**Background**

Builders of machine tools and handling robots need an AC servo motor for feed axes. It bolts to the machine by its flange, runs from an inverter in a cabinet and drives a ball screw. The screw carries one half of a standard size 38 jaw coupling (80 mm across, four jaws, elastomer spider). The motor comes with the other half fitted.

**Goals**

- Torque: 38 Nm continuously at 2000 rpm (8 kW), 50 Nm at standstill and 140 Nm peak, in both directions and without backlash.
- Torque ripple under 2 %.
- Continuous duty in 40 °C air with no fan or liquid cooling. Insulation is class F (155 °C), and the inverter must be able to read the winding's temperature.
- 2000 N of radial load at the middle of the shaft end. Bearings last 10,000 h at that load and rated speed without regreasing.
- The encoder can be changed with the motor still on the machine.

**Constraints**

- Flange: IEC 60072 FF215, with four 14 mm holes on a 215 mm circle and a 180 j6 spigot. Mounting screws are M12.
- Shaft end: 38 k6 × 80 mm, plain.
- Size without cables: at most 410 mm behind the flange face, 215 mm wide and 270 mm high from the underside of the body.
- Mass: at most 50 kg with coupling half and plugs. It must hang safely from a crane hook.
- Protection: IP65 against coolant and swarf.
- Supply: 298 V and 17.6 A at the rated point, from a 600 V DC link. The power plug is M40 with six contacts and leaves toward the drive end. The signal plug is M23 with 17 contacts. The inverter reads 2048 sine periods per turn.
- Volume: 1500 a year.
- The maker is a medium-sized builder of electrical machines with machining, press, winding, welding and paint shops. Suppliers offer castings, forgings, mouldings, profiles, cut sheet, heat treatment, electronics and standard parts.

The designer's answer:

**Torque from a fixed envelope**

The flange and the 410 mm behind it set the scale. Torque grows with the air gap's diameter squared times the stack's length. I choose a 113 mm stator bore and a 174 mm stack. At 50 Nm the gap then carries 50 / (2π × 0.0565² × 0.174) = 14 kPa of shear, which is reasonable without a fan. A 100 mm bore would need a stack of 174 × (113/100)² = 222 mm and put the back at about 417 mm, over the limit.

An induction rotor at 2 % slip would make some 160 W of heat in the rotor, where still air can hardly reach it. I use magnets on the rotor instead. A faster, smaller motor with a gearbox would bring in backlash, so the drive is direct.

With eight poles, I compare 12 and 36 slots. Twelve slots give short winding heads, but a winding factor of 0.87 and a 15° cogging period. Thirty-six slots, with coils spanning four, give 0.94 and a 5° period, so I take 36.

Each slot holds ten wires. At 17.6 A that is 360 × 17.6 / 0.355 m = 17.8 kA/m round the bore. For 38 Nm the gap needs a fundamental of about 0.92 T. Magnets 3.5 mm thick, with about 1.1 T of hot remanence, work across 1.0 mm of glue, bandage and air. They give 1.1 × 3.5/4.5 = 0.86 T, or about 1.05 T of fundamental over a 37° tile. The rest covers leakage and slot mouths. In proportion, 140 Nm takes about 65 A, but each 4.6 mm tooth gathers the flux of 9.9 mm of bore, so at peak the teeth saturate and it takes more.

The rotor core is six packets of 58 sheets. Each goes over one shaft key by a different keyway, so it stands 5/6 = 0.83° on from the last, and together they cancel the cogging period. At 2000 rpm a 26 g tile pulls outward with 0.026 × 0.054 × 209² = 61 N. Glue and two layers of glass tape hold it. Two 4 mm stainless end plates close the core and are drilled for balance.

Each wire is really seven of 0.9 mm in hand, drawn as one of 2.4 mm, so the rated current density is 17.6 / 4.45 = 4.0 A/mm². The thin wires pass the 3 mm slot mouth easily. PPSU film lines the slots and parts the layers and phases. The winding is then laced and impregnated.

**A square body that grips the stator**

A round body inside the mounting screws could be about 191 mm across. A 192 mm square with its corners cut to 240 mm has nearly a fifth more surface round its girth. Its corners also hold the tie screws, and the pockets for the M12 heads behind the flange. At 1500 a year an extrusion die pays, so the housing is a sawn 6063-T6 profile with hollow corners.

The hot housing is shrunk on the stator with 0.3 mm of interference. At 160 °C its bore has grown by 178 × 23.4e-6 × 140 = 0.58 mm, which leaves room to assemble. At 100 °C both parts have grown, and 0.3 − 178 × 11.4e-6 × 80 = 0.14 mm of grip remains. The fit would let go near 168 °C, well above the housing's working temperature. At 100 °C it still presses with 70,000 × 0.14/178 × 3.7/89 = 2.3 MPa at the thinnest wall and holds some 3000 Nm, so no set screws are needed.

The stator spreads the housing's front mouth a little. The front shield's register is therefore 177.98 mm, against 177.88 mm at the rear.

Both shields, the encoder cover and the power connector's housing are gravity die castings in A356. This asks for draft, rounded corners and 1.5 mm of stock on the machined faces. The sheets come from progressive dies: 348 stator sheets a motor is 522,000 a year. The few small sheet parts are laser-cut.

**Shaft, bearings and coupling**

The bearings stand 279 mm apart, and the radial load acts 67 mm in front of the first. The front bearing carries 2000 × 346/279 = 2480 N. A 6008 fits the 40 mm journal, but with about 17.8 kN of capacity it lasts only some 3000 h at 2000 rpm. A 6208 with about 30 kN gives (30/2.5)³ = 1730 million turns, or 14,000 h.

The 6208 locates the shaft, clamped by an inner cap. The rear 6206 floats against a wave spring that gives 140 N/mm × 1.5 mm = 210 N. The float is needed: over 279 mm and 70 K, aluminium outgrows steel by 0.22 mm.

The C45 shaft is weakest at the circlip groove, 37.5 mm across. There it sees 2000 N × 58 mm / 5180 mm³ = 22 MPa in bending and 14 MPa in shear at 140 Nm. With a notch factor of 3.5 that makes √(77² + 3 × 49²) = 115 MPa, against a fatigue limit of about 200 MPa.

For the coupling on a plain shaft, a hub pinched by one screw would be out of balance, and all its grip would hang on that screw. Eight M6 screws draw a steel ring up a slit 7075 cone instead. At 8 kN each they hold roughly 800 Nm, less what closing the cone takes. The taper locks itself, so four threads in the hub take screws that force the ring off. The bought spider is rated at 325 Nm.

**Coolant outside, signals inside**

An axial seal turns with the shaft and runs on a machined face of the front shield. A spacer on the circlip sets its lip's bend to 1.2 mm. Each shield register has a 2 mm O-ring squeezed into 1.55 mm. The cover and power gaskets are 2 mm FKM, pulled down to 1.5 mm spacers so that the screws can't crush them.

The encoder is bought. Its taper sits in the shaft under an M5 screw, and a flat spring holds its body against turning while letting it follow the shaft's small wobble. Slots in the spring allow 5° of trim each way to the magnets' zero.

Three 4 mm² leads rise through a slot in the housing to the power connector, and an earth lead runs from its own screw. Each has a service loop, so its pin is clipped into the socket outside and the socket is then pushed in without turning. The encoder harness and the leads of a KTY84 sensor in the rear winding head run to the M23 socket on the rear shield.

**Assembly and service**

The wound stator goes into the hot housing. The rotor is built on its shaft, and the front shield, with its bearing already clamped, is pressed on to it. Circlip, spacer and seal follow from the front. This unit slides into the stator. Then come the rear shield, the power connector, the encoder with its alignment, the cover and the coupling. To change an encoder, the fitter takes off four cover screws, works in the open well and trims to zero again. The slim taper holds itself, so the encoder is ordered with an M10 × 1 thread in the wide bore round the M5 screw's head. With the M5 out, a screw in this thread bears on a loose, hardened pin, 4 mm thick and 52 mm long, that stands on the floor of the M5's hole, and forces the taper out. Screw and pin come with each spare encoder.

**Check against the brief**

- 38 and 50 Nm: the sums support them; to be tested, together with the voltage at the rated point. 140 Nm isn't shown: its current with saturated teeth must be worked out before release, and tested.
- No backlash: met by design, with a direct drive, a clamped hub and a squeezed spider.
- Ripple under 2 %: estimated at 1 %; to be tested.
- Class F in 40 °C air: I estimate 122 °C in the winding; to be tested, also at 50 Nm standing still. The sensor is fitted. The encoder may reach about 110 °C, which is my main thermal worry: it must be measured against the maker's limit before release, and if it is over, the shaft's tail must pass on less heat.
- Radial load and 10,000 h: met by calculation, about 14,000 h. The grease's life is to be tested.
- Encoder change on the machine: met by calculation. The well gives the access, and the M10 × 1 thread forces off a taper that would otherwise stay put. At 5 Nm the M5 draws the taper in with about 5 / (0.2 × 0.005) = 5000 N. With a friction of 0.15 it then holds against (0.15 − 0.05) / (0.15 + 0.05), or half of that. The forcing screw gives these 2500 N at about 5 Nm, and the pin sees 2500 / 12.6 = 200 MPa. To be tested.
- Flange, shaft end, coupling, plugs and encoder signal: met, with 14 mm holes on 215 mm, a 180 mm spigot, 38 × 80 mm, four jaws on 80 mm, M40 with six contacts, M23 with 17 and 2048 periods.
- Length behind the flange: met, 368.5 mm of 410 mm.
- Width: met, about 194 mm of 215 mm, over the rating plate's screws.
- Height: met, 243 mm of 270 mm.
- Mass: met, 41 kg of 50 kg by estimate.
- Hanging: not met, because from its one eye the motor hangs nose down. Beside its screw's head the eye bends with about 120 MPa against a yield of 750 MPa, a factor of 6.2. That takes a plate 6 mm thick: at 4 mm it would be 120 × (6/4)² = 270 MPa and a factor of 2.8, which is too little for lifting. Across the screw's hole only 11 mm of width is left: without help from the clamping it sees 340 N × 53.5 mm / 66 mm³ = 276 MPa, a factor of only 2.7. So the eye's foot must be made wider before release.
- IP65: to be tested.

I accept one more weakness. The rotor sheet has its own strip, so the stator sheet's centre is scrap.

The motor hangs from one eye on the rear face, so it tips nose down. That could crush a hand, so before release the front shield needs an eye too, for a two-leg sling that carries the motor level, and both eyes must be proof-loaded. At the top the shield's wall is only some 13 mm thick, while an M8 eye bolt needs a hole about 18 mm deep, which must stay blind to keep coolant out. A boss for it has to be worked out in the casting, clear of the winding head and of the pockets for the mounting screws. The model doesn't have this eye yet.

design.py (build123d, millimetres) builds the pieces and their assembly, and ends with product, the parts list, where each made piece names the folder of its shop programs. Its other words: bodies: what moves as one, the first standing still; joins: how the copies of a body hold; joints: a tree, each at 0 in the pose drawn; flexible: thin and springy; cables: drawn only; order: each copy with the way it comes from, and how far; show: about six seconds of the product at work; stands: false if it is held, hung or bolted down; mounted: what a wall, door or bench holds; in_place: wound, tied or threaded where it sits; yearly: how many are made in a year; spec: the ratings, loads, sizes and flows of such a product; drives: what moves each axis; tools: tool points with their payload. Part 1 of 3:

FILE: design.py
import math
from functools import cache

from build123d import *


# Round pieces are built about their own z, which points to the rear; their y is up. x = 0 is the flange face.
# Contours are lists of (radius, z); a third number rounds that corner.

# Body
SIDE, CORNERS = 192, 240
AXIS_Z = SIDE / 2
FRONT_L, HOUSING_L, REAR_L = 72, 242, 40
REAR_X = FRONT_L + HOUSING_L
BACK_X = REAR_X + REAR_L
BEYOND = 124  # a radius clear of the corners
STOCK = 1.5  # machining stock on castings
DRAFT, CAST_FILLET = 1.5, 1.5
LEAD_IN = 0.5
GASKET_T, GASKET_GAP = 2, 1.5  # 60 Shore A, free and squeezed down to the spacers: by 0.25 to 0.75 at the limits of sheet and spacer
COVER_SPACER, POWER_SPACER = (6.1, 10), (4.3, 9)  # inside and outside
SPACER_GRIP = 0.97  # the gaskets' holes are cut under size, and keep the spacers captive
PITCH = {2.5: 0.45, 3: 0.5, 4: 0.7, 5: 0.8, 6: 1, 8: 1.25, 10: 1.5, 12: 1.75}
TAP_DRILL = {2.5: 2.05, 3: 2.5, 4: 3.3, 5: 4.2, 6: 5, 8: 6.8, 10: 8.5, 12: 10.2}
CLEARANCE = {2.5: 2.9, 3: 3.4, 4: 4.5, 5: 5.5, 6: 6.6, 8: 9, 10: 11}  # ISO 273 medium
LOW_HEAD = {5: (8.5, 3.5, 4), 6: (10, 4, 5), 8: (13, 5, 6), 10: (16, 6.5, 8)}  # DIN 6912: head, height, key

# Flange: IEC 60072 FF215, IM B5
BOLT_R, BOLT_HOLE = 215 / 2, 14
SPIGOT_R, SPIGOT_H = 180 / 2, 4
FLANGE_T = 12
POCKET_END, POCKET_FLOOR, POCKET_FILLET = 60, 95, 4
WASHER_SEAT_D, WASHER_SEAT_W, WASHER_SEAT_H = 26, 20, 10  # the pocket's fillets are cut away: under the shield screw, and for an ISO 7089 M12 washer behind the flange
WASHER_SEAT_ZS = (FLANGE_T + WASHER_SEAT_H / 2, POCKET_END - WASHER_SEAT_H / 2)
DISH_R, DISH_Z = 85.5, 10.5
HUB_FOOT_R, HUB_R, HUB_Z = 55.5, 51.5, 8.5
BOSS_R, BOSS_Z = 39, 7
EJECTOR_D, EJECTOR_DEPTH, REAR_EJECTOR = 9, 0.3, (5, 86, 61)  # marks of the ejector pins on the hub; on the rear shield: diameter and place
FRONT_WEB_Z, RIBS, RIB_T = 17, 8, 5

# Registers of both shields in the housing, with grooves for O-rings 174 x 2
BORE_R = 89
REGISTER_R, REGISTER_L, ROOM_R = BORE_R - 0.06, 8, 84.5  # H8/e7
GROOVE_R, GROOVE_FROM, GROOVE_W = 87.45, 2.5, 2.8
SPREAD_CORNERS, SPREAD_FLATS = 0.1, 0.15  # the shrunk-in stator opens the housing's front mouth; the front shield's register and groove are that much larger
FRONT_REGISTER_R, FRONT_GROOVE_R = REGISTER_R + SPREAD_CORNERS / 2, GROOVE_R + SPREAD_FLATS / 2
TIE_M, TIE_THREAD, TIE_SINK_D, TIE_SINK = 10, 26, 18, 7.5
CHANNEL_D = 6  # as extruded: the tap drill still cuts all round where a channel lies 1.2 off its place
DOWEL_D, DOWEL_L, DOWEL_R, DOWEL_ANGLE, DOWEL_DEPTH, DOWEL_PLAY = 4, 10, 113.5, 40, 6, 0.2

# Bearings: 6208 locates at the front, 6206 floats at the rear
FRONT_BEARING, FRONT_BEARING_X = (40, 80, 18), 18
REAR_BEARING, REAR_BEARING_X = (30, 62, 16), 298
FRONT_BEARING_END = FRONT_BEARING_X + FRONT_BEARING[2]
CAP_R, CAP_T, CAP_SPIGOT, CAP_BORE_R, CAP_LAND_R = 51, 8, 2, 24.5, 35
CAP_X = FRONT_BEARING_END + CAP_SPIGOT
CAP_M, CAP_SCREW_R, CAP_DRAW = 5, 45, 0.5  # the cap bears on the outer ring, and stays 0.18 clear of the boss at the worst tolerances
CAP_SEAL, CAP_SEAL_T, CAP_SPOT_D = (5.2, 9), 1, 10  # DIN 7603 rings under the cap screws
WAVES, WAVE_R, WAVE_W, WAVE_T = 4, 30.5, 4.5, 0.6  # 140 N/mm
WAVE_FREE, WAVE_ROOM, WAVE_SQUEEZE = 4, 2.5, 0.2  # 210 N of preload, at 1070 MPa
CLIP_GROOVE_R, CLIP_GROOVE_W, CLIP_T = 37.5 / 2, 1.85, 1.75  # DIN 471, 40 x 1.75

# Axial shaft seal: it is pressed on as far as a spacer, which stands on the circlip
SEAL_R, SEAL_X, SEAL_L, SEAL_FACE_Z, SEAL_RECESS_R, SEAL_SHEET = 31, 2.5, 5, 8.5, 32, 0.8
SEAL_FREE, SEAL_SQUEEZE = 7.2, 0.3  # its width over the free lip, which is greased and bent back by 1.2
SEAL_SPACER, SEAL_SPACER_L = (40.1, 46), FRONT_BEARING_X - CLIP_T - SEAL_X - SEAL_L
SHAFT_HOLE_R = 26.5  # it passes the press's tube on the inner ring, and the opened circlip

# Housing profile
RAW_BORE_R, SHOULDER_R = 86, 87.5
VOID = [(92, 36, 1.5), (92, 67, 3), (83, 67, 3), (71, 62, 2), (86.5, 36, 1.5)]
LEAD_SLOT_X, LEAD_SLOT_L, LEAD_SLOT_W = 291, 38, 12
EARTH_X, EARTH_Y, EARTH_M = 268, -4.5, 5
PAD_DEPTH, PAD_MARGIN, PAD_CORNER = 0.5, 1, 6  # the milled seat of the power gasket
PAD_TOP = SIDE / 2 - PAD_DEPTH

# Rear shield
REAR_DRAFT, REAR_EDGE = 1, 1.5
REAR_WEB, REAR_WALL, REAR_BOSS_R, REAR_BOSS_L, REAR_HOLE_R = 7, 6, 39, 19, 14
WELL_R, WELL_WALL_R = 54.5, 60  # the encoder's well
NOTCH_ANGLE, NOTCH_FROM, NOTCH_TO, NOTCH_W, NOTCH_DEPTH = 56, 48, 66, 12, 14  # the harness's way
POST_R, POST_D, POST_M, POST_THREAD = 38, 11, 3, 7
SENSOR_HOLE_D, SENSOR_HOLE_R = 12, 47  # the sensor's lead comes straight through the well's floor, with its plug
SENSOR_SOCKET_R, SENSOR_SOCKET_ANGLE, PEG_D, PEG_L = 44, 115, 4, 4.5

# Encoder cover
COVER_SIDE, COVER_CORNERS, COVER_H, COVER_WALL, COVER_EDGE = 150, 188, 13, 4, 1.5
COVER_M, COVER_SCREW_R, COVER_SCREW_ANGLE, COVER_SINK_D, COVER_SINK = 6, 82.5, 36, 11, 4.5
COVER_THREAD, COVER_BOSS_R, GASKET_LIP, GASKET_LAND = 13, 8.5, 1.5, 6

EYE_T, EYE_R, EYE_HOLE, EYE_FOOT_R, EYE_L, EYE_LEAN = 6, 17.5, 21, 10, 43, 20
EYE_AT, EYE_M, EYE_THREAD = (-41, 88), 8, 19

# Rating plate
PLATE_L, PLATE_H, PLATE_T, PLATE_X, PLATE_UP, PLATE_SCREWS, PLATE_M = 74, 26, 0.8, 113, 41, 65, 2.5

# Power connector housing: x runs to the rear from its front face, z up from its foot
POWER_X, POWER_L, POWER_R, POWER_AXIS, POWER_EDGE = 218, 84, 24, 26, 2
PLINTH_L, PLINTH_W, PLINTH_H, PLINTH_CORNER = 92, 71, 9, 5
POWER_WALL, POWER_FRONT, POWER_LAND, POWER_EAR = 4, 16, 3.5, 6.5
POWER_M, POWER_SCREW_XS, POWER_SCREW_Y, POWER_SINK_D, POWER_SEAT, POWER_THREAD = 4, (9, 83), 29.5, 8, 4.2, 7.5
SOCKET_D, SOCKET_STEP, SOCKET_SEAL_D, SOCKET_PLAY = 33, 9, 30, 0.06  # the socket is pushed into a stepped bore, so its O-ring passes no cross hole
SOCKET_GROOVE_R, SOCKET_GROOVE_X, SOCKET_GROOVE_W, SOCKET_CORD = 13.85, 12.5, 2.1, 1.5
LOCK_M, LOCK_L, LOCK_X, LOCK_DEPTH = 5, 8, 5, 2  # a set screw in a hole of the socket holds it in, with its key upright
POWER_PIN_R, POWER_TAIL, POWER_PLUG_L, POWER_BOOT_L, POWER_CABLE = 8, 19, 88, 9, 12

# Signal connector
SIGNAL_X, SIGNAL_Y, SIGNAL_PAD, SIGNAL_PAD_W, SIGNAL_AXIS = 334, 43, 94, 36, 21.5
SIGNAL_FLANGE, SIGNAL_FLANGE_T, SIGNAL_BODY, SIGNAL_H, SIGNAL_PLUG_L, SIGNAL_CABLE = 34, 4, 23.4, 33.5, 53, 10
SIGNAL_M, SIGNAL_SCREWS, SIGNAL_THREAD, SIGNAL_HOLE, SIGNAL_HOLE_DEPTH = 2.5, 28, 7.5, 16, 32
SIGNAL_GASKET_T, SIGNAL_GAP = 1, 0.8

# The two cables are tied together, and each carries a marker
BAND_W, BAND_T, BAND_HEAD, BAND_BITE = 4.8, 1.2, 5, 0.3
BAND_X, POWER_TIED, SIGNAL_TIED = 51, (-5, 213.5), (-16, 216)
MARKER_L, MARKER_W, MARKER_T, POWER_MARKER_X, SIGNAL_MARKER_Y = 24, 8, 1.5, 80, -46
LABEL_T = 0.4  # a clear sleeve over the signal cable's label

# Stator: 36 slots, 8 poles, two layers; coils of 5 turns over 4 slots, 12 in series a phase, in star: 38 Nm at 17.6 A when hot
STACK_X, STACK_L = 87, 174
STACK_END = STACK_X + STACK_L
CORE_STEEL, SHEET = "electrical steel M400-50A", 0.5  # each sheet has an insulating coat
SHEETS = round(STACK_L / SHEET)
SHRINK = 0.3  # the housing goes on at 160 C; 0.14 of the fit is left at 100 C, and it would let go at 168 C
STATOR_R, STATOR_BORE_R = BORE_R + SHRINK / 2, 56.5
INDEX_W, INDEX_R = 6, 87.6  # a groove that clocks the sheets in the stacking fixture, and the stator while the housing goes on
SLOTS, POLES, COIL_SPAN, FIRST_COIL = 36, 8, 4, 95
SLOT_ANGLE = 360 / SLOTS
TOOTH_W, SLOT_MOUTH, SLOT_FROM, SLOT_CENTRE = 4.6, 3, 59.3, 73.5
LINER_T, LINER_PLAY, LINER_OVER = 0.25, 0.02, 5
WEDGE_T, WEDGE_CENTRE, WEDGE_LEG = 0.35, 61.7, 5  # a U that laps inside the liner: over 7 of creepage from a wire to the tooth tips
WEDGE_R = WEDGE_CENTRE * math.sin(math.radians(SLOT_ANGLE / 2)) - TOOTH_W / 2 - LINER_PLAY - LINER_T
WIRE_D, WIRE_BEND, WIRE_PITCH, ROW_PITCH = 2.4, 3, 2.65, 3
TURNS = [(0, -0.5), (0, 0.5), (1, -0.5), (1, 0.5), (2, 0)]  # each turn's row, away from the other layer, and its place in the row
LAYER_R, LAYER_GAP = WEDGE_CENTRE - WEDGE_R + WEDGE_T + WIRE_D / 2 + 2 * ROW_PITCH, 3.2
SEPARATOR_R, SEPARATOR_W, SEPARATOR_OVER = LAYER_R + WIRE_D / 2, 6.6, 8

# Winding heads: each coil runs straight out of the stack, slants to its nose and turns over into the other layer
STRAIGHT, SLANT, NOSE, NOSE_FLARE = 9, 19, 34, 3.5
COIL_TAIL, TAIL_ASIDE = 50, -4.1  # the inner end leaves between two noses
HEAD_R = LAYER_R + LAYER_GAP + 2 * ROW_PITCH + NOSE_FLARE + WIRE_D / 2
LAYER_BARRIER_R, BARRIER_L, BARRIER_H, BARRIER_OVER = math.hypot(SEPARATOR_R + LINER_T, SEPARATOR_W / 2), 27, 8, 0.8
LACING_T, LACING_FROM, LACING_TO = 0.5, 24, 41
SPLICE_D, STAR_SPLICE_D, SPLICE_L, SPLICE_GRIP = 5, 7, 12, 5  # two phases enter the far end of the star point's splice together
SENSOR_D, SENSOR_L, SENSOR_FROM, SENSOR_BED, SENSOR_COIL = 5, 10, 30, 0.2, 14

# Rotor: six packets, each with a ring of eight tiles, and each turned on by a sixth of the 5 degree cogging period: 1% of torque ripple
CORE_R, CORE_SEAT_R, CORE_GRIP = 52, 24, 0.04
CORE_HOLE_D, CORE_HOLE_R = 20, 37
PACKETS = 6
PACKET_L, PACKET_SHEETS, SKEW_STEP = STACK_L / PACKETS, SHEETS // PACKETS, 360 / math.lcm(SLOTS, POLES) / PACKETS
KEY_W, KEY_L, KEY_DEPTH, KEYWAY_R, KEYWAY_PLAY = 6, 160, 3.5, 26.8, 0.04  # DIN 6885; the key clocks the packets, and their press fit carries the torque
KEYWAY_POLES = (0, 1, 2, 4, 5, 6)  # each packet goes over the key by another of the sheet's six keyways, which lie opposite in pairs
TILE_T, TILE_ARC, TILE_GAP, GLUE = 3.5, 37, 0.2, 0.05
TILE_R = CORE_R + GLUE + TILE_T
CORE_RIB_H, CORE_RIB_ARC = 1, 360 / POLES - TILE_ARC - 0.2  # each tile lies between two ribs
BANDAGE_T = 0.4
END_PLATE_R, END_PLATE_T = 55, 4  # the two planes in which the rotor is drilled into balance
COLLAR_END = STACK_X - END_PLATE_T

# Shaft: end DIN 748, 38 k6 x 80, with a centre hole DIN 332-D M12
SHAFT_END_R, SHAFT_END_L, CENTRE_M, CENTRE_THREAD = 38.01 / 2, 80, 12, 28
CENTRE_D, CENTRE_RELIEF_D, CENTRE_RELIEF_L, CENTRE_ANGLE, REAR_CENTRE_D = 18.1, 13, 9.5, 60, 11.5  # the seats of the centres at both ends
SHAFT_BODY_R, COLLAR_R, COLLAR_L, SHAFT_STEP_R, SHAFT_TAIL_R, SHAFT_BACK = 23.5, 27, 10, 18.5, 12, 322
TAPER_R, TAPER_L, TAPER, ENCODER_M, ENCODER_THREAD = 9.25 / 2, 13, 1 / 10, 5, 29  # encoder taper 1 : 10

# Encoder: z counts from the shaft's rear end
ENCODER_R, ENCODER_FACE, ENCODER_TOP, ENCODER_CAP, ENCODER_SEAT = 28, 6, 25, 37, 19
ENCODER_BEARING, ENCODER_BEARING_ZS, DISC_Z, BOARD_T = (12, 21, 5), (7, 13.5), 21, 1.6
ENCODER_SCREW_R, ENCODER_SCREW_DEPTH = 22, 8
FORCING_D = 10  # the M10 x 1 thread round the encoder screw's head, for a screw that forces the taper off against a loose pin 4 x 52
SPRING_T, SPRING_LEAF, SPRING_H, SPRING_BRACE, SPRING_PAD, SPRING_HUB, SPRING_CORNER = 0.4, 1.5, 60, 6, 8, (16, 30), 1
TETHER_SPACER, TETHER_GAP = (3.2, 7), 1  # the spring's brace moves clear of the encoder's face
TRIM = 5  # degrees each way that the spring's slots let the encoder be turned to the magnets' zero
HEADER_R, HEADER_W, HEADER_H, HARNESS_PLUG_L = 24, 14, 6, 12
POST_Z = SHAFT_BACK + ENCODER_FACE - TETHER_GAP - SPRING_T - REAR_X

# Jaw coupling, size 38: z counts from the root of the jaws
COUPLING_X, COUPLING_R, COUPLING_TURN = -79, 40, -4.5
JAWS, JAW_L, JAW_INNER_R, JAW_CHAMFER = 4, 19, 25, 1.5
HUB_FLANGE, HUB_L, RING_GAP, HUB_SLIT = 16.5, 44, 2, 1.5
CONE_R, CONE_SLOPE, HUB_BORE_R = 24, 0.07, SHAFT_END_R + 0.015  # the bore is F7, to slide on the standard k6 end
CLAMP_M, CLAMP_R, CLAMP_OFFSET, CLAMP_SINK_D, CLAMP_SINK = 6, 31, 21, 11, 7
SPIDER_R, SPIDER_RING_R, SPIDER_BORE_R, SPIDER_T, SPIDER_BEVEL = 39.5, 24.5, 19.5, 17, 2
PIP_D, PIP_H, PIP_R = 4.5, 1.5, 28
GATE_D, GATE_DEPTH, GATE_Z = 3.5, 0.8, 5  # the dimple of the spider's gate, in the tip of one tooth
FLANK = [(22, 4.6), (31, 5.8), (42, 3.7)]  # a spider tooth's flank: distance out, half width


def polar(r, angle):
    return r * math.cos(math.radians(angle)), r * math.sin(math.radians(angle))


def circle_of(r, count, start=0):
    return [polar(r, start + 360 * k / count) for k in range(count)]


def turned(point, angle):
    return polar(math.hypot(*point), math.degrees(math.atan2(point[1], point[0])) + angle)


def lean(depth, angle=DRAFT):
    return depth * math.tan(math.radians(angle))


def pilot_depth(m, thread):
    return thread + 2.5 * PITCH[m]


def cone_r(z):
    return CONE_R - CONE_SLOPE * (z - HUB_FLANGE)


BOLTS = circle_of(BOLT_R, 4, 45)
CAP_SCREWS = circle_of(CAP_SCREW_R, 4, 45)
COVER_SCREWS = circle_of(COVER_SCREW_R, 4, COVER_SCREW_ANGLE)
POSTS = circle_of(POST_R, 2)
ENCODER_SCREWS = circle_of(ENCODER_SCREW_R, 2, 90)
CLAMP_SCREWS = [polar(CLAMP_R, 45 + 90 * k + side * CLAMP_OFFSET) for k in range(JAWS) for side in (-1, 1)]
FORCING_HOLES = circle_of(CLAMP_R, JAWS, 45)
DOWEL, CAP_DOWEL = polar(DOWEL_R, DOWEL_ANGLE), (0, CAP_SCREW_R)
SENSOR_ANGLE = FIRST_COIL + SENSOR_COIL * SLOT_ANGLE
SENSOR_HOLE, SENSOR_SOCKET = polar(SENSOR_HOLE_R, SENSOR_ANGLE), polar(SENSOR_SOCKET_R, SENSOR_SOCKET_ANGLE)
SKEWS = [(k - (PACKETS - 1) / 2) * SKEW_STEP for k in range(PACKETS)]
KEYWAYS = [360 * (pole + 0.5) / POLES - skew for pole, skew in zip(KEYWAY_POLES, SKEWS)]
POWER_SCREWS = [(x, side * POWER_SCREW_Y) for x in POWER_SCREW_XS for side in (-1, 1)]
SIGNAL_HOLES = circle_of(SIGNAL_SCREWS / math.sqrt(2), 4, 45)
PLATE_HOLES = circle_of(PLATE_SCREWS / 2, 2)


def register_contour(face, way, radius=REGISTER_R):
    end = face + way * REGISTER_L
    return [(ROOM_R - 1, end), (radius - LEAD_IN, end), (radius, end - way), (radius, face), (BEYOND, face)]


FLANGE_CONTOUR = [(DISH_R - 1, -SPIGOT_H), (SPIGOT_R - 1, -SPIGOT_H), (SPIGOT_R, 1 - SPIGOT_H), (SPIGOT_R, 0), (BEYOND, 0)]
SEAL_CONTOUR = [(BOSS_R + 1, BOSS_Z), (SEAL_RECESS_R, BOSS_Z), (SEAL_RECESS_R, SEAL_FACE_Z), (SHAFT_HOLE_R - 1, SEAL_FACE_Z)]
FRONT_SEAT_R, FRONT_BOSS_Z, FRONT_RELIEF_Z = FRONT_BEARING[1] / 2, CAP_X - CAP_DRAW, FRONT_BEARING_X - 3
FRONT_SEAT_CONTOUR = [(CAP_R + 2, FRONT_BOSS_Z), (FRONT_SEAT_R + LEAD_IN, FRONT_BOSS_Z), (FRONT_SEAT_R, FRONT_BOSS_Z - LEAD_IN), (FRONT_SEAT_R, FRONT_BEARING_X),
                      (CAP_LAND_R, FRONT_BEARING_X), (CAP_LAND_R, FRONT_RELIEF_Z), (SHAFT_HOLE_R, FRONT_RELIEF_Z), (SHAFT_HOLE_R, -SPIGOT_H - 2 * STOCK)]
REAR_SEAT_R = REAR_BEARING[1] / 2 + 0.01
REAR_SEAT_CONTOUR = [(REAR_BOSS_R + 1, -REAR_BOSS_L), (REAR_SEAT_R + LEAD_IN, -REAR_BOSS_L), (REAR_SEAT_R, 1 - REAR_BOSS_L), (REAR_SEAT_R, WAVE_ROOM),
                     (REAR_HOLE_R, WAVE_ROOM), (REAR_HOLE_R, REAR_WEB + 1)]
STATOR_SEAT_CONTOUR = [(BORE_R + 0.8, 0), (BORE_R, 2), (BORE_R, STACK_END - FRONT_L), (RAW_BORE_R - 1, STACK_END - FRONT_L)]
REAR_BORE_CONTOUR = [(BORE_R + 0.8, HOUSING_L), (BORE_R, HOUSING_L - 2), (BORE_R, HOUSING_L - REGISTER_L - 1), (SHOULDER_R, HOUSING_L - REGISTER_L - 1),
                     (SHOULDER_R, STACK_END - FRONT_L - 1), (RAW_BORE_R - 1, STACK_END - FRONT_L - 1)]
FRONT_JOURNAL_R, REAR_JOURNAL_R = FRONT_BEARING[0] / 2 + 0.005, REAR_BEARING[0] / 2 + 0.005  # k5
SHAFT_FRONT_CONTOUR = [(SHAFT_END_R - 1, -SHAFT_END_L), (SHAFT_END_R, 1 - SHAFT_END_L), (SHAFT_END_R, 0), (FRONT_JOURNAL_R - 0.4, 0), (FRONT_JOURNAL_R, 1),
                       (FRONT_JOURNAL_R, FRONT_BEARING_END), (SHAFT_BODY_R, FRONT_BEARING_END), (SHAFT_BODY_R, STACK_X - COLLAR_L),
                       (COLLAR_R - LEAD_IN, STACK_X - COLLAR_L), (COLLAR_R, STACK_X - COLLAR_L + LEAD_IN), (COLLAR_R, COLLAR_END)]
SHAFT_REAR_CONTOUR = [(SHAFT_TAIL_R - LEAD_IN, SHAFT_BACK), (SHAFT_TAIL_R, SHAFT_BACK - LEAD_IN), (SHAFT_TAIL_R, REAR_X + 1), (REAR_JOURNAL_R - 0.4, REAR_X + 1),
                      (REAR_JOURNAL_R, REAR_X), (REAR_JOURNAL_R, REAR_BEARING_X), (SHAFT_STEP_R, REAR_BEARING_X), (SHAFT_STEP_R, STACK_END + END_PLATE_T + 3),
                      (CORE_SEAT_R - LEAD_IN, STACK_END + END_PLATE_T + 3), (CORE_SEAT_R + CORE_GRIP, STACK_END + END_PLATE_T + 1), (CORE_SEAT_R + CORE_GRIP, COLLAR_END)]
CAP_OUTSIDE = [(FRONT_SEAT_R - 0.1 - LEAD_IN, -CAP_SPIGOT), (FRONT_SEAT_R - 0.1, LEAD_IN - CAP_SPIGOT), (FRONT_SEAT_R - 0.1, 0), (CAP_R - LEAD_IN, 0), (CAP_R, LEAD_IN), (CAP_R, CAP_T)]
CAP_INSIDE = [(CAP_LAND_R, -CAP_SPIGOT), (CAP_LAND_R, 2), (CAP_BORE_R + LEAD_IN, 2), (CAP_BORE_R, 2 + LEAD_IN), (CAP_BORE_R, CAP_T)]
SOCKET_BORE = [(SOCKET_D / 2 + LEAD_IN, 0), (SOCKET_D / 2, LEAD_IN), (SOCKET_D / 2, SOCKET_STEP), (SOCKET_SEAL_D / 2 + LEAD_IN, SOCKET_STEP),
               (SOCKET_SEAL_D / 2, SOCKET_STEP + LEAD_IN), (SOCKET_SEAL_D / 2, POWER_FRONT + 1)]
HUB_OUTSIDE = [(cone_r(HUB_L) - LEAD_IN, HUB_L), (cone_r(HUB_L - LEAD_IN), HUB_L - LEAD_IN), (CONE_R, HUB_FLANGE), (COUPLING_R - LEAD_IN, HUB_FLANGE), (COUPLING_R, HUB_FLANGE - LEAD_IN)]
HUB_RECESS = [(JAW_INNER_R, -JAW_L), (JAW_INNER_R, 0), (HUB_BORE_R, 0)]
HUB_BORE = [(HUB_BORE_R + LEAD_IN, HUB_L), (HUB_BORE_R, HUB_L - LEAD_IN)]
RING_Z = HUB_FLANGE + RING_GAP
RING_OUTSIDE = [(COUPLING_R - LEAD_IN, RING_Z), (COUPLING_R, RING_Z + LEAD_IN), (COUPLING_R, HUB_L - LEAD_IN), (COUPLING_R - LEAD_IN, HUB_L)]
RING_INSIDE = [(cone_r(RING_Z) + LEAD_IN, RING_Z), (cone_r(RING_Z + LEAD_IN), RING_Z + LEAD_IN), (cone_r(HUB_L), HUB_L)]
UP = (Align.CENTER, Align.CENTER, Align.MIN)
DOWN = (Align.CENTER, Align.CENTER, Align.MAX)


def outline(points, plane=Plane.XZ):
    """A face through the points, with the corners rounded that give a radius."""
    corners = [tuple(p[:2]) for p in points]
    if sum(a[0] * b[1] - b[0] * a[1] for a, b in zip(corners, corners[1:] + corners[:1])) < 0:
        corners.reverse()
    with BuildSketch(plane) as sketch:
        Polygon(*corners, align=None)
        for u, v, radius in (p for p in points if len(p) == 3):
            fillet(sketch.vertices().sort_by_distance((u, v, 0))[0], radius)
    return sketch.sketch


def octagon_points(side, corners, radius):
    a, b = side / 2, corners / math.sqrt(2) - side / 2
    return [(*turned(p, 90 * k), radius) for k in range(4) for p in ((a, -b), (a, b))]


def octagon(side, corners, z, inset=0.0, radius=2):
    return outline(octagon_points(side - 2 * inset, corners - 2 * inset, radius), Plane.XY.offset(z))


def turn_away(contour, z):
    """Takes off all that lies between a contour and the level z."""
    closing = [p for p in ((contour[-1][0], z), (contour[0][0], z)) if p not in contour]
    revolve(outline(contour + closing), Axis.Z, mode=Mode.SUBTRACT)


def ring(inner, outer, z0, z1, mode=Mode.ADD):
    revolve(outline([(inner, z0), (outer, z0), (outer, z1), (inner, z1)]), Axis.Z, mode=mode)


def drilled(d, depth, wide=0, wide_depth=0):
    """A blind hole down from z = 0 that ends in the drill's point; its first part may be wider."""
    mouth = [(wide / 2, 0), (wide / 2, -wide_depth), (d / 2, -wide_depth)] if wide else [(d / 2, 0)]
    with BuildPart() as hole:
        revolve(outline([(0, 0), *mouth, (d / 2, -depth), (0, -depth - lean(d / 2, 20))]), Axis.Z)
    return hole.part


def tapped(m, thread):
    return drilled(TAP_DRILL[m], pilot_depth(m, thread), m, thread)


def dowel_hole():
    return drilled(DOWEL_D - 0.2, DOWEL_DEPTH + 1, DOWEL_D, DOWEL_DEPTH)


def sink(hole, points, way):
    """Sinks the hole at each point into a face that looks that way."""
    with Locations(*(Plane(p, z_dir=way) for p in points)):
        add(hole, mode=Mode.SUBTRACT)


def bore(points, d, z0, z1):
    with Locations(*((x, y, z0) for x, y in points)):
        Cylinder(d / 2, z1 - z0, align=UP, mode=Mode.SUBTRACT)


def corner_pocket(stock=0.0, draft=0.0):
    """The room for a mounting bolt's head behind a corner of the flange."""
    flare, floor, start, end = lean(BEYOND - POCKET_FLOOR, draft), POCKET_FLOOR + stock, FLANGE_T + stock, POCKET_END - stock
    with BuildPart() as pocket:
        extrude(outline([(BEYOND, start), (floor, start + flare, POCKET_FILLET), (floor, end - flare, POCKET_FILLET), (BEYOND, end)]), SIDE / 3, both=True)
    return pocket.part


@cache
def front_shield_casting():
    nose, tail, hub_end = -SPIGOT_H - STOCK, FRONT_L + REGISTER_L + STOCK, FRONT_BOSS_Z + STOCK
    with BuildPart() as part:
        extrude(octagon(SIDE, CORNERS, -STOCK), FRONT_L + 2 * STOCK)
        revolve(outline([(0, nose), (SPIGOT_R + STOCK, nose), (SPIGOT_R + STOCK + 0.3, -STOCK, CAST_FILLET), (SIDE / 2 - 1, -STOCK), (SIDE / 2 - 1, FRONT_L + STOCK),
                         (BORE_R + STOCK + 0.4, FRONT_L + STOCK, CAST_FILLET), (BORE_R + STOCK, tail), (0, tail)]), Axis.Z)
        # The dish with its raised hub; the riser's neck in its middle rises to the rim, where the saw reaches, and is turned away
        revolve(outline([(BOSS_R - 2, nose), (DISH_R + 0.3, nose), (DISH_R - 2, DISH_Z, 3), (HUB_FOOT_R, DISH_Z), (HUB_R, HUB_Z), (BOSS_R + 0.5, HUB_Z),
                         (BOSS_R - 1, BOSS_Z - STOCK)]), Axis.Z, mode=Mode.SUBTRACT)
        bore(circle_of(CAP_SCREW_R, 4), EJECTOR_D, HUB_Z - 1, HUB_Z + EJECTOR_DEPTH)
        # The cored bearing seat, and the room for the winding head
        revolve(outline([(0, FRONT_RELIEF_Z + STOCK), (CAP_LAND_R - 2, FRONT_RELIEF_Z + STOCK, CAST_FILLET), (CAP_LAND_R - STOCK, FRONT_BEARING_X + STOCK),
                         (FRONT_SEAT_R - 2.2, FRONT_BEARING_X + STOCK, CAST_FILLET), (FRONT_SEAT_R - STOCK, hub_end), (CAP_R, hub_end), (CAP_R + 1, FRONT_WEB_Z, 4),
                         (ROOM_R - lean(tail - FRONT_WEB_Z), FRONT_WEB_Z, 4), (ROOM_R, tail), (0, tail)]), Axis.Z, mode=Mode.SUBTRACT)
        for k in range(RIBS):  # ribs from the bearing boss to the wall
            across = Plane.YZ.offset(CAP_R - 1).rotated((0, 0, 360 * (k + 0.5) / RIBS))
            across.origin = (*polar(CAP_R - 1, 360 * (k + 0.5) / RIBS), 0)
            foot, crest = FRONT_WEB_Z - 1, FRONT_BEARING_END - 6
            extrude(outline([(-RIB_T / 2 - 0.6, foot), (RIB_T / 2 + 0.6, foot), (RIB_T / 2, crest, 1.5), (-RIB_T / 2, crest, 1.5)], across), ROOM_R - CAP_R + 2)
        with PolarLocations(0, 4, 45):
            add(corner_pocket(STOCK, 2 * DRAFT), mode=Mode.SUBTRACT)
    return part.part


def make_front_shield():
    with BuildPart() as part:
        add(front_shield_casting())
        turn_away(FLANGE_CONTOUR, -2 * SPIGOT_H)
        turn_away(SEAL_CONTOUR, -2 * SPIGOT_H)
        turn_away(register_contour(FRONT_L, 1, FRONT_REGISTER_R), FRONT_L + 2 * REGISTER_L)
        turn_away(FRONT_SEAT_CONTOUR + [(0, FRONT_SEAT_CONTOUR[-1][1])], FRONT_L)
        ring(FRONT_GROOVE_R, BORE_R, FRONT_L + GROOVE_FROM, FRONT_L + GROOVE_FROM + GROOVE_W, Mode.SUBTRACT)
        with PolarLocations(0, 4, 45):  # seats for the screw heads
            add(corner_pocket(), mode=Mode.SUBTRACT)
        with BuildSketch(*(Plane.YZ.rotated((0, 0, 45 + 90 * k)).offset(BOLT_R - WASHER_SEAT_D / 2) for k in range(4))):
            with Locations(*((0, z) for z in WASHER_SEAT_ZS)):
                SlotCenterToCenter(WASHER_SEAT_W, WASHER_SEAT_H)
        extrude(amount=WASHER_SEAT_D, mode=Mode.SUBTRACT)
        with Locations(*(Plane((x, y, 0), z_dir=(0, 0, -1)) for x, y in BOLTS)):
            Cone(BOLT_HOLE / 2, BOLT_HOLE / 2 + 1, 1, align=DOWN, mode=Mode.SUBTRACT)
        bore(BOLTS, BOLT_HOLE, 0, FLANGE_T + 1)
        bore(BOLTS, CLEARANCE[TIE_M], POCKET_END - 1, FRONT_L)
        bore(CAP_SCREWS, CLEARANCE[CAP_M], BOSS_Z, CAP_X)
        bore(CAP_SCREWS, CAP_SPOT_D, BOSS_Z, HUB_Z + CAP_SEAL_T)
        sink(drilled(DOWEL_D + DOWEL_PLAY, DOWEL_DEPTH), [(*DOWEL, FRONT_L)], (0, 0, 1))
        sink(drilled(DOWEL_D, DOWEL_DEPTH), [(*CAP_DOWEL, FRONT_BOSS_Z)], (0, 0, 1))
    return part.part


def housing_voids():
    return [[(*turned((x, side * y), 90 * k), r) for x, y, r in VOID] for k in range(4) for side in (1, -1)]


def make_housing():
    top = Plane((0, SIDE / 2, -FRONT_L), x_dir=(0, 0, 1), z_dir=(0, 1, 0))
    with BuildPart() as part:
        extrude(octagon(SIDE, CORNERS, 0), HOUSING_L)
        bore([(0, 0)], 2 * RAW_BORE_R, 0, HOUSING_L)
        for void in housing_voids():
            extrude(outline(void, Plane.XY), HOUSING_L, mode=Mode.SUBTRACT)
        bore(BOLTS, CHANNEL_D, 0, HOUSING_L)  # screw channels, drilled and tapped from both ends
        turn_away(STATOR_SEAT_CONTOUR, 0)
        turn_away(REAR_BORE_CONTOUR, HOUSING_L)
        for z, way in ((0, -1), (HOUSING_L, 1)):
            bore(BOLTS, TAP_DRILL[TIE_M], *sorted((z, z - way * pilot_depth(TIE_M, TIE_THREAD))))
            bore(BOLTS, TIE_M, *sorted((z, z - way * TIE_THREAD)))
            sink(dowel_hole(), [(*DOWEL, z)], (0, 0, way))
        with BuildSketch(top):
            with Locations((POWER_X + PLINTH_L / 2, 0)):
                RectangleRounded(PLINTH_L + 2 * PAD_MARGIN, PLINTH_W + 2 * PAD_MARGIN, PAD_CORNER)
        extrude(amount=-PAD_DEPTH, mode=Mode.SUBTRACT)
        with BuildSketch(top):  # the way of the phase leads, and the earth screw's thread
            with Locations((LEAD_SLOT_X, 0)):
                SlotOverall(LEAD_SLOT_L, LEAD_SLOT_W, rotation=90)
            with Locations((EARTH_X, EARTH_Y)):
                Circle(EARTH_M / 2)
        extrude(amount=-SIDE / 8, mode=Mode.SUBTRACT)
        sink(tapped(POWER_M, POWER_THREAD), [(y, PAD_TOP, POWER_X + x - FRONT_L) for x, y in POWER_SCREWS], (0, 1, 0))
        with BuildSketch(Plane((-SIDE / 2, PLATE_UP, PLATE_X - FRONT_L), x_dir=(0, 0, 1), z_dir=(-1, 0, 0))):
            with Locations(*PLATE_HOLES):
                Circle(PLATE_M / 2)
        extrude(amount=VOID[0][0] - SIDE / 2 - 1, mode=Mode.SUBTRACT)
    return part.part


@cache
def rear_shield_casting():
    nose, back, boss_end, floor = -REGISTER_L - STOCK, REAR_L + STOCK, -REAR_BOSS_L - STOCK, REAR_L - REAR_WALL
    with BuildPart() as part:
        loft([octagon(SIDE, CORNERS, -STOCK), octagon(SIDE, CORNERS, REAR_L - REAR_EDGE, lean(REAR_L + 2, REAR_DRAFT)),
              octagon(SIDE, CORNERS, back, lean(REAR_L + 2, REAR_DRAFT) + REAR_EDGE + STOCK)], ruled=True)
        revolve(outline([(0, nose), (BORE_R + STOCK, nose), (BORE_R + STOCK + 0.4, -STOCK, CAST_FILLET), (SIDE / 2 - 1, -STOCK), (SIDE / 2 - 1, 0), (0, 0)]), Axis.Z)
        # The room for the leads, round the encoder's well
        revolve(outline([(0, nose), (ROOM_R, nose), (ROOM_R - lean(floor - nose), floor, 4), (WELL_WALL_R + lean(floor), floor, 4), (WELL_WALL_R, 0, 5), (0, 0)]),
                Axis.Z, mode=Mode.SUBTRACT)
        revolve(outline([(0, boss_end), (REAR_BOSS_R, boss_end), (REAR_BOSS_R + 1, 0, 3), (REAR_BOSS_R + 6, 0), (REAR_BOSS_R + 6, 1), (0, 1)]), Axis.Z)
        revolve(outline([(0, boss_end), (REAR_SEAT_R - STOCK, boss_end), (REAR_SEAT_R - 2.2, WAVE_ROOM - STOCK, CAST_FILLET), (REAR_HOLE_R - 2, WAVE_ROOM - STOCK),
                         (REAR_HOLE_R - STOCK, REAR_WEB), (WELL_R - lean(back - REAR_WEB), REAR_WEB, 3), (WELL_R, back), (0, back)]), Axis.Z, mode=Mode.SUBTRACT)
        with Locations(*((x, y, REAR_WEB - 1) for x, y in POSTS)):  # posts of the torque spring
            Cone(POST_D / 2 + 0.5, POST_D / 2, POST_Z + STOCK - REAR_WEB + 1, align=UP)
        with Locations(*((x, y, floor + 1) for x, y in COVER_SCREWS)):  # bosses of the cover screws
            Cone(COVER_M + 0.5, COVER_M + 1.2, COVER_THREAD + 2, align=DOWN)
        mark, across, up = REAR_EJECTOR
        with Locations(*((u * across, v * up, REAR_L - EJECTOR_DEPTH) for u in (-1, 1) for v in (-1, 1))):
            Cone(mark / 2, mark / 2 + 0.1, 2 * STOCK, align=UP, mode=Mode.SUBTRACT)
    return part.part


def make_rear_shield():
    with BuildPart() as part:
        add(rear_shield_casting())
        turn_away([(0, REAR_L), (BEYOND, REAR_L)], 2 * REAR_L)
        turn_away(register_contour(0, -1), -2 * REGISTER_L)
        turn_away(REAR_SEAT_CONTOUR + [(0, REAR_SEAT_CONTOUR[-1][1])], -REAR_L)
        ring(GROOVE_R, BORE_R, -GROOVE_FROM - GROOVE_W, -GROOVE_FROM, Mode.SUBTRACT)
        bore(BOLTS, CLEARANCE[TIE_M], 0, REAR_L)
        bore(BOLTS, TIE_SINK_D, REAR_L - TIE_SINK, REAR_L)
        sink(tapped(COVER_M, COVER_THREAD), [(x, y, REAR_L) for x, y in COVER_SCREWS], (0, 0, 1))
        sink(tapped(EYE_M, EYE_THREAD), [(*EYE_AT, REAR_L)], (0, 0, 1))
        sink(drilled(DOWEL_D + DOWEL_PLAY, DOWEL_DEPTH), [(*DOWEL, 0)], (0, 0, -1))
        bore(POSTS, POST_D + 3, POST_Z, REAR_L)
        sink(tapped(POST_M, POST_THREAD), [(x, y, POST_Z) for x, y in POSTS], (0, 0, 1))
        bore([SENSOR_HOLE], SENSOR_HOLE_D, -REAR_WEB / 2, REAR_L)
        sink(drilled(PEG_D, PEG_L + 0.5), [(*SENSOR_SOCKET, REAR_WEB)], (0, 0, 1))
        with BuildSketch(Plane.XY.offset(REAR_L)):
            with Locations(polar((NOTCH_FROM + NOTCH_TO) / 2, NOTCH_ANGLE)):
                SlotCenterToCenter(NOTCH_TO - NOTCH_FROM, NOTCH_W, rotation=NOTCH_ANGLE)
        extrude(amount=-NOTCH_DEPTH, mode=Mode.SUBTRACT)
        pad = Plane((SIGNAL_Y, SIGNAL_PAD, SIGNAL_X - REAR_X), x_dir=(0, 0, 1), z_dir=(0, 1, 0))
        with Locations(pad):  # the signal socket's flat and its hole
            Box(2 * REAR_L, SIGNAL_PAD_W, 2 * STOCK, align=UP, mode=Mode.SUBTRACT)
            Cylinder(SIGNAL_HOLE / 2, SIGNAL_HOLE_DEPTH, align=DOWN, mode=Mode.SUBTRACT)
        sink(tapped(SIGNAL_M, SIGNAL_THREAD), [pad.from_local_coords(p) for p in SIGNAL_HOLES], (0, 1, 0))
    return part.part


@cache
def encoder_cover_casting():
    roof = COVER_H - COVER_WALL
    with BuildPart() as room:
        loft([octagon(COVER_SIDE, COVER_CORNERS, -STOCK, COVER_WALL + 0.5, 4), octagon(COVER_SIDE, COVER_CORNERS, roof, COVER_WALL + 1, 4)])
        fillet(room.edges().group_by(Axis.Z)[-1], 2)
        with Locations(*((x, y, -STOCK) for x, y in COVER_SCREWS + circle_of(COVER_SCREW_R + 6, 4, COVER_SCREW_ANGLE + 1))):  # screw bosses
            Cone(COVER_BOSS_R, COVER_BOSS_R + 0.7, COVER_H, align=UP, mode=Mode.SUBTRACT)
    with BuildPart() as part:
        loft([octagon(COVER_SIDE, COVER_CORNERS, -STOCK), octagon(COVER_SIDE, COVER_CORNERS, COVER_H, lean(COVER_H + STOCK, 2 * DRAFT))])
        fillet(part.edges().group_by(Axis.Z)[-1], COVER_EDGE)
        add(room.part, mode=Mode.SUBTRACT)
    return part.part


def make_encoder_cover():
    with BuildPart() as part:
        add(encoder_cover_casting())
        split(bisect_by=Plane.XY, keep=Keep.TOP)
        with Locations(*((x, y, COVER_H) for x, y in COVER_SCREWS)):
            CounterBoreHole(CLEARANCE[COVER_M] / 2, COVER_SINK_D / 2, COVER_SINK)
    return part.part


COVER_GASKET_OUTSIDE = octagon_points(COVER_SIDE + 2 * GASKET_LIP, COVER_CORNERS + 2 * GASKET_LIP, 2)
COVER_GASKET_INSIDE = octagon_points(COVER_SIDE - 2 * GASKET_LAND, 2 * (COVER_SCREW_R - COVER_BOSS_R - 1), 6)


def make_cover_gasket():
    with BuildPart() as part:
        extrude(outline(COVER_GASKET_OUTSIDE, Plane.XY), GASKET_T)
        extrude(outline(COVER_GASKET_INSIDE, Plane.XY), GASKET_T, mode=Mode.SUBTRACT)
        bore(COVER_SCREWS, SPACER_GRIP * COVER_SPACER[1], 0, GASKET_T)
    return part.part


def oblong(x0, x1, half, radius):
    return [(x0, -half, radius), (x1, -half, radius), (x1, half, radius), (x0, half, radius)]


def vault(radius, x0, x1, edge):
    """A round-backed block along x, drafted all round."""
    shoulder = polar(radius, DRAFT)
    foot, top = shoulder[0] + lean(POWER_AXIS + shoulder[1] + STOCK), POWER_AXIS + radius + 1
    with BuildPart() as part:
        with BuildSketch(Plane.YZ.offset(x0)):
            with BuildLine():
                back = ThreePointArc((shoulder[0], POWER_AXIS + shoulder[1]), (0, POWER_AXIS + radius), (-shoulder[0], POWER_AXIS + shoulder[1]))
                Polyline(back @ 1, (-foot, -STOCK), (foot, -STOCK), back @ 0)
            make_face()
        extrude(amount=x1 - x0)
        extrude(outline([(x0, -STOCK), (x1, -STOCK), (x1 - lean(top + STOCK), top), (x0 + lean(top + STOCK), top)]), PLINTH_W, both=True, mode=Mode.INTERSECT)
        fillet([e for e in part.faces().sort_by(Axis.X)[-1].edges() if e.center().Z > 0], edge)
    return part.part


@cache
def power_housing_casting():
    front, slope = -STOCK - 1, lean(PLINTH_H + STOCK, 2)
    with BuildPart() as part:
        loft([outline([(front + s, s - PLINTH_W / 2), *oblong(0, PLINTH_L - s, PLINTH_W / 2 - s, PLINTH_CORNER)[1:3], (front + s, PLINTH_W / 2 - s)], Plane.XY.offset(z))
              for z, s in ((-STOCK, 0), (PLINTH_H, slope))])
        fillet([e for e in part.edges().group_by(Axis.Z)[-1] if e.center().X > 0], 1)
        add(vault(POWER_R, front + 0.3, POWER_L, POWER_EDGE))
        add(vault(POWER_R - POWER_WALL, POWER_FRONT - 1, POWER_L - POWER_WALL, POWER_EDGE), mode=Mode.SUBTRACT)
    return part.part


def make_power_housing():
    with BuildPart() as part:
        add(power_housing_casting())
        split(bisect_by=Plane.XY, keep=Keep.TOP)
        split(bisect_by=Plane.YZ, keep=Keep.TOP)
        socket_axis = Axis((0, 0, POWER_AXIS), (1, 0, 0))
        revolve(outline([(0, 0), *((x, r) for r, x in SOCKET_BORE), (SOCKET_BORE[-1][1], 0)], Plane.XY.offset(POWER_AXIS)), socket_axis, mode=Mode.SUBTRACT)
        with Locations(Plane((LOCK_X, 0, POWER_AXIS), z_dir=(0, 1, 0))):
            Cylinder(LOCK_M / 2, PLINTH_W, align=UP, mode=Mode.SUBTRACT)
        bore(POWER_SCREWS, CLEARANCE[POWER_M], 0, PLINTH_H)
        bore(POWER_SCREWS, POWER_SINK_D, POWER_SEAT, PLINTH_H)
    return part.part


POWER_GASKET_INSIDE = oblong(POWER_FRONT - 1, POWER_L - POWER_WALL, POWER_R - POWER_WALL + 1, 2)


def power_gasket_outside():
    """A narrow frame, which four small screws can squeeze, with an ear round each."""
    (front, side, _), (back, _, _) = POWER_GASKET_INSIDE[:2]
    front, back, side, tip = front - POWER_LAND, back + POWER_LAND, side - POWER_LAND, -PLINTH_W / 2
    (a, b), root = POWER_SCREW_XS, POWER_EAR - POWER_SCREW_Y
    half = [(front, root, 1), (a - POWER_EAR, root, 3), (a - POWER_EAR, tip, 5), (a + POWER_EAR, tip, 5), (a + POWER_EAR, side, 2),
            (b - POWER_EAR, side, 2), (b - POWER_EAR, tip, 5), (b + POWER_EAR, tip, 5), (b + POWER_EAR, root, 3), (back, root, 1)]
    return half + [(x, -y, r) for x, y, r in half[::-1]]


def make_power_gasket():
    with BuildPart() as part:
        extrude(outline(power_gasket_outside(), Plane.XY), GASKET_T)
        extrude(outline(POWER_GASKET_INSIDE, Plane.XY), GASKET_T, mode=Mode.SUBTRACT)
        bore(POWER_SCREWS, SPACER_GRIP * POWER_SPACER[1], 0, GASKET_T)
    return part.part

def pear(small, large, length):
    """Two circles and their common tangents, the larger one up."""
    flank = math.degrees(math.asin((large - small) / length))
    (a, b), (c, d) = polar(small, -flank), polar(large, -flank)
    with BuildSketch() as sketch:
        with BuildLine():
            ThreePointArc((-a, b), (0, -small), (a, b))
            Line((a, b), (c, length + d))
            ThreePointArc((c, length + d), (0, length + large), (-c, length + d))
            Line((-c, length + d), (-a, b))
        make_face()
    return sketch.sketch


def make_lifting_eye():
    with BuildPart() as part:
        extrude(pear(EYE_FOOT_R, EYE_R, EYE_L), EYE_T)
        bore([(0, 0)], CLEARANCE[EYE_M], 0, EYE_T)
        bore([(0, EYE_L)], EYE_HOLE, 0, EYE_T)
    return part.part


def make_rating_plate():
    with BuildPart() as part:
        with BuildSketch():
            RectangleRounded(PLATE_L, PLATE_H, 1)
        extrude(amount=PLATE_T)
        bore(PLATE_HOLES, CLEARANCE[PLATE_M], 0, PLATE_T)
    return part.part


def slot_flank(inset=0.0):
    """Where a slot's flank starts and ends, and the radius of its bottom; the teeth between are parallel."""
    half = math.radians(SLOT_ANGLE / 2)
    radius = SLOT_CENTRE * math.sin(half) - TOOTH_W / 2 - inset
    end = (SLOT_CENTRE - radius * math.sin(half), radius * math.cos(half))
    return (SLOT_FROM, end[1] - (end[0] - SLOT_FROM) * math.tan(half)), end, radius


def slot_face(inset=0.0):
    (a, b), (c, d), radius = slot_flank(inset)
    with BuildSketch() as sketch:
        with BuildLine():
            Polyline((c, d), (a, b), (a, -b), (c, -d))
            ThreePointArc((c, -d), (SLOT_CENTRE + radius, 0), (c, d))
        make_face()
    return sketch.sketch


def make_stator_lamination():
    slot = slot_face()
    with BuildPart() as part:
        with BuildSketch():
            Circle(STATOR_R)
            Circle(STATOR_BORE_R, mode=Mode.SUBTRACT)
            with PolarLocations(0, SLOTS, FIRST_COIL):
                add(slot, mode=Mode.SUBTRACT)
            with PolarLocations(SLOT_FROM, SLOTS, FIRST_COIL):
                Rectangle(3 * SLOT_MOUTH, SLOT_MOUTH, mode=Mode.SUBTRACT)
            with Locations((0, -INDEX_R)):
                Rectangle(INDEX_W, INDEX_W, align=(Align.CENTER, Align.MAX), mode=Mode.SUBTRACT)
        extrude(amount=SHEET)
    return part.part


def make_slot_liner():
    with BuildPart() as part:
        extrude(slot_face(LINER_PLAY), STACK_L + 2 * LINER_OVER)
        extrude(slot_face(LINER_PLAY + LINER_T), STACK_L + 2 * LINER_OVER, mode=Mode.SUBTRACT)
    return part.part


def wedge_leg(radius):
    """Where a leg of the wedge leaves its round bottom, and its tip."""
    (a, b), (u, v) = polar(radius, 90 + SLOT_ANGLE / 2), polar(WEDGE_LEG, SLOT_ANGLE / 2)
    return (WEDGE_CENTRE + a, b), (WEDGE_CENTRE + a + u, b + v)


def make_slot_wedge():
    with BuildPart() as part:
        with BuildSketch():
            with BuildLine():
                for radius in (WEDGE_R, WEDGE_R - WEDGE_T):
                    (a, b), (c, d) = wedge_leg(radius)
                    Line((c, d), (a, b))
                    ThreePointArc((a, b), (WEDGE_CENTRE - radius, 0), (a, -b))
                    Line((a, -b), (c, -d))
                for side in (-1, 1):
                    Line(*((x, side * y) for x, y in (wedge_leg(WEDGE_R)[1], wedge_leg(WEDGE_R - WEDGE_T)[1])))
            make_face()
        extrude(amount=STACK_L + 2 * LINER_OVER)
    return part.part


def make_layer_separator():
    """It parts the two coil sides in a slot, which may be of different phases."""
    with BuildPart() as part:
        with BuildSketch():
            RectangleRounded(STACK_L + 2 * SEPARATOR_OVER, SEPARATOR_W, 1)
        extrude(amount=LINER_T)
    return part.part


LAYER_BARRIER_L = NOSE - WIRE_BEND - LINER_OVER


def make_layer_barrier():
    """It laps over the separators' ends, and parts the two layers where they cross in a winding head."""
    with BuildPart() as part:
        ring(LAYER_BARRIER_R, LAYER_BARRIER_R + LINER_T, 0, LAYER_BARRIER_L)
    return part.part


def make_phase_barrier():
    """It parts neighbouring coils of different phases where they slant side by side in a winding head."""
    with BuildPart() as part:
        with BuildSketch():
            RectangleRounded(BARRIER_L, BARRIER_H, 1)
        extrude(amount=LINER_T)
    return part.part


def make_head_lacing():
    with BuildPart() as part:
        ring(HEAD_R, HEAD_R + LACING_T, 0, LACING_TO - LACING_FROM)
    return part.part


def head_corners(way, turn, nose, rear, aside=None):
    """A wire's corners in a winding head: out of its slot, into its nose, and at the nose's end. way is -1 in the inner layer and 1 in the outer."""
    row, column = TURNS[turn]
    r, across, half_span = LAYER_R + LAYER_GAP * (way > 0) + way * row * ROW_PITCH, column * WIRE_PITCH, way * COIL_SPAN * SLOT_ANGLE / 2
    mitre = lean(across, math.degrees(math.atan2(math.radians(half_span) * r, SLANT)) / 2)
    slot, tip = Vector(*turned((r, across), half_span), STRAIGHT + mitre), Vector(r + NOSE_FLARE * (way > 0), across, STRAIGHT + SLANT + mitre)
    if aside:
        tip += (slot - tip) * (aside - tip.Y) / (slot.Y - tip.Y)
    return [Vector(x, y, STACK_L + z if rear else -z) for x, y, z in (slot, tip, (tip.X, tip.Y, nose))]


def coil_corners():
    """A diamond coil from its inner end to its outer end; in the rear nose each turn steps over into the next."""
    corners, last = [], len(TURNS) - 1
    for turn, (row, _) in enumerate(TURNS):
        front = NOSE + row * ROW_PITCH
        corners += head_corners(-1, turn, NOSE + (turn - 1) * ROW_PITCH if turn else COIL_TAIL, True, None if turn else TAIL_ASIDE)[::-1]
        corners += head_corners(-1, turn, front, False) + head_corners(1, turn, front, False)[::-1]
        corners += head_corners(1, turn, NOSE + turn * ROW_PITCH if turn < last else COIL_TAIL, True)
    return corners


def make_coil():
    corners = coil_corners()
    with BuildPart() as part:
        with BuildLine() as path:
            here = corners[0]
            for before, corner, after in zip(corners, corners[1:], corners[2:]):
                into, out = (corner - before).normalized(), (after - corner).normalized()
                setback = lean(WIRE_BEND, into.get_angle(out) / 2)
                Line(here, corner - into * setback)
                here = corner + out * setback
                TangentArc(corner - into * setback, here, tangent=into)
            Line(here, corners[-1])
        with BuildSketch(Plane(corners[0], z_dir=(0, 0, -1))):
            Circle(WIRE_D / 2)
        sweep(path=path.wire())
    return part.part


KEY_SEAT = Plane((CORE_SEAT_R - KEY_DEPTH, 0, STACK_X + STACK_L / 2), x_dir=(0, 0, 1), z_dir=(1, 0, 0))


def centre_depth(d):
    return lean(d / 2, 90 - CENTRE_ANGLE / 2)


def make_shaft():
    with BuildPart() as part:
        revolve(outline([(0, -SHAFT_END_L), *SHAFT_FRONT_CONTOUR, *SHAFT_REAR_CONTOUR[::-1], (0, SHAFT_BACK)]), Axis.Z)
        ring(CLIP_GROOVE_R, COLLAR_R, FRONT_BEARING_X - CLIP_GROOVE_W, FRONT_BEARING_X, Mode.SUBTRACT)
        sink(tapped(CENTRE_M, CENTRE_THREAD), [(0, 0, -SHAFT_END_L)], (0, 0, -1))
        bore([(0, 0)], CENTRE_RELIEF_D, -SHAFT_END_L, CENTRE_RELIEF_L - SHAFT_END_L)
        sink(tapped(ENCODER_M, ENCODER_THREAD), [(0, 0, SHAFT_BACK)], (0, 0, 1))
        with Locations((0, 0, SHAFT_BACK)):
            Cone(TAPER_R - TAPER * TAPER_L / 2, TAPER_R, TAPER_L, align=DOWN, mode=Mode.SUBTRACT)
        for d, z, way in ((CENTRE_D, -SHAFT_END_L, -1), (REAR_CENTRE_D, SHAFT_BACK, 1)):
            with Locations(Plane((0, 0, z), z_dir=(0, 0, way))):
                Cone(0, d / 2, centre_depth(d), align=DOWN, mode=Mode.SUBTRACT)
        with BuildSketch(KEY_SEAT):
            SlotOverall(KEY_L, KEY_W)
        extrude(amount=KEY_W, mode=Mode.SUBTRACT)
    return part.part


def make_rotor_lamination():
    with BuildPart() as part:
        with BuildSketch():
            Circle(CORE_R)
            with PolarLocations(0, POLES, 180 / POLES):
                Polygon(*(polar(r, side * CORE_RIB_ARC / 2) for r, side in ((CORE_R - 1, -1), (CORE_R + CORE_RIB_H, -1), (CORE_R + CORE_RIB_H, 1), (CORE_R - 1, 1))), align=None)
            Circle(CORE_SEAT_R, mode=Mode.SUBTRACT)
            with Locations(*(Rot(0, 0, angle) for angle in KEYWAYS)):
                Rectangle(KEYWAY_R, KEY_W + KEYWAY_PLAY, align=(Align.MIN, Align.CENTER), mode=Mode.SUBTRACT)
            with PolarLocations(CORE_HOLE_R, POLES):  # one under the middle of each pole, where little flux passes
                Circle(CORE_HOLE_D / 2, mode=Mode.SUBTRACT)
        extrude(amount=SHEET)
    return part.part


END_PLATE_BORE = [(CORE_SEAT_R + LEAD_IN, 0), (CORE_SEAT_R, LEAD_IN), (CORE_SEAT_R, END_PLATE_T)]


def make_rotor_end_plate():
    with BuildPart() as part:
        revolve(outline(END_PLATE_BORE + [(END_PLATE_R, END_PLATE_T), (END_PLATE_R, 0)]), Axis.Z)
    return part.part


def make_bearing_cap():
    with BuildPart() as part:
        revolve(outline(CAP_OUTSIDE + CAP_INSIDE[::-1]), Axis.Z)
        bore(CAP_SCREWS, CAP_M, 0, CAP_T)
        bore([CAP_DOWEL], DOWEL_D + DOWEL_PLAY, 0, CAP_T)
    return part.part


SEAL_SPACER_BORE = [(SEAL_SPACER[0] / 2 + LEAD_IN, SEAL_SPACER_L), (SEAL_SPACER[0] / 2, SEAL_SPACER_L - LEAD_IN), (SEAL_SPACER[0] / 2, 0)]


def make_seal_spacer():
    with BuildPart() as part:
        revolve(outline(SEAL_SPACER_BORE + [(SEAL_SPACER[1] / 2, 0), (SEAL_SPACER[1] / 2, SEAL_SPACER_L)]), Axis.Z)
    return part.part


def jaw_gap():
    """What is milled out between two jaws: room for two spider teeth and the other hub's jaw."""
    tooth = 90 / JAWS
    first = [turned((u, -w), tooth) for u, w in FLANK]
    second = [turned((u, w), 3 * tooth) for u, w in FLANK]
    with BuildSketch() as sketch:
        with BuildLine():
            ThreePointArc(*first)
            Polyline(first[2], polar(1.5 * COUPLING_R, 2 * tooth), second[2])
            ThreePointArc(*second[::-1])
            Polyline(second[0], (0, 0), first[0])
        make_face()
    return sketch.sketch
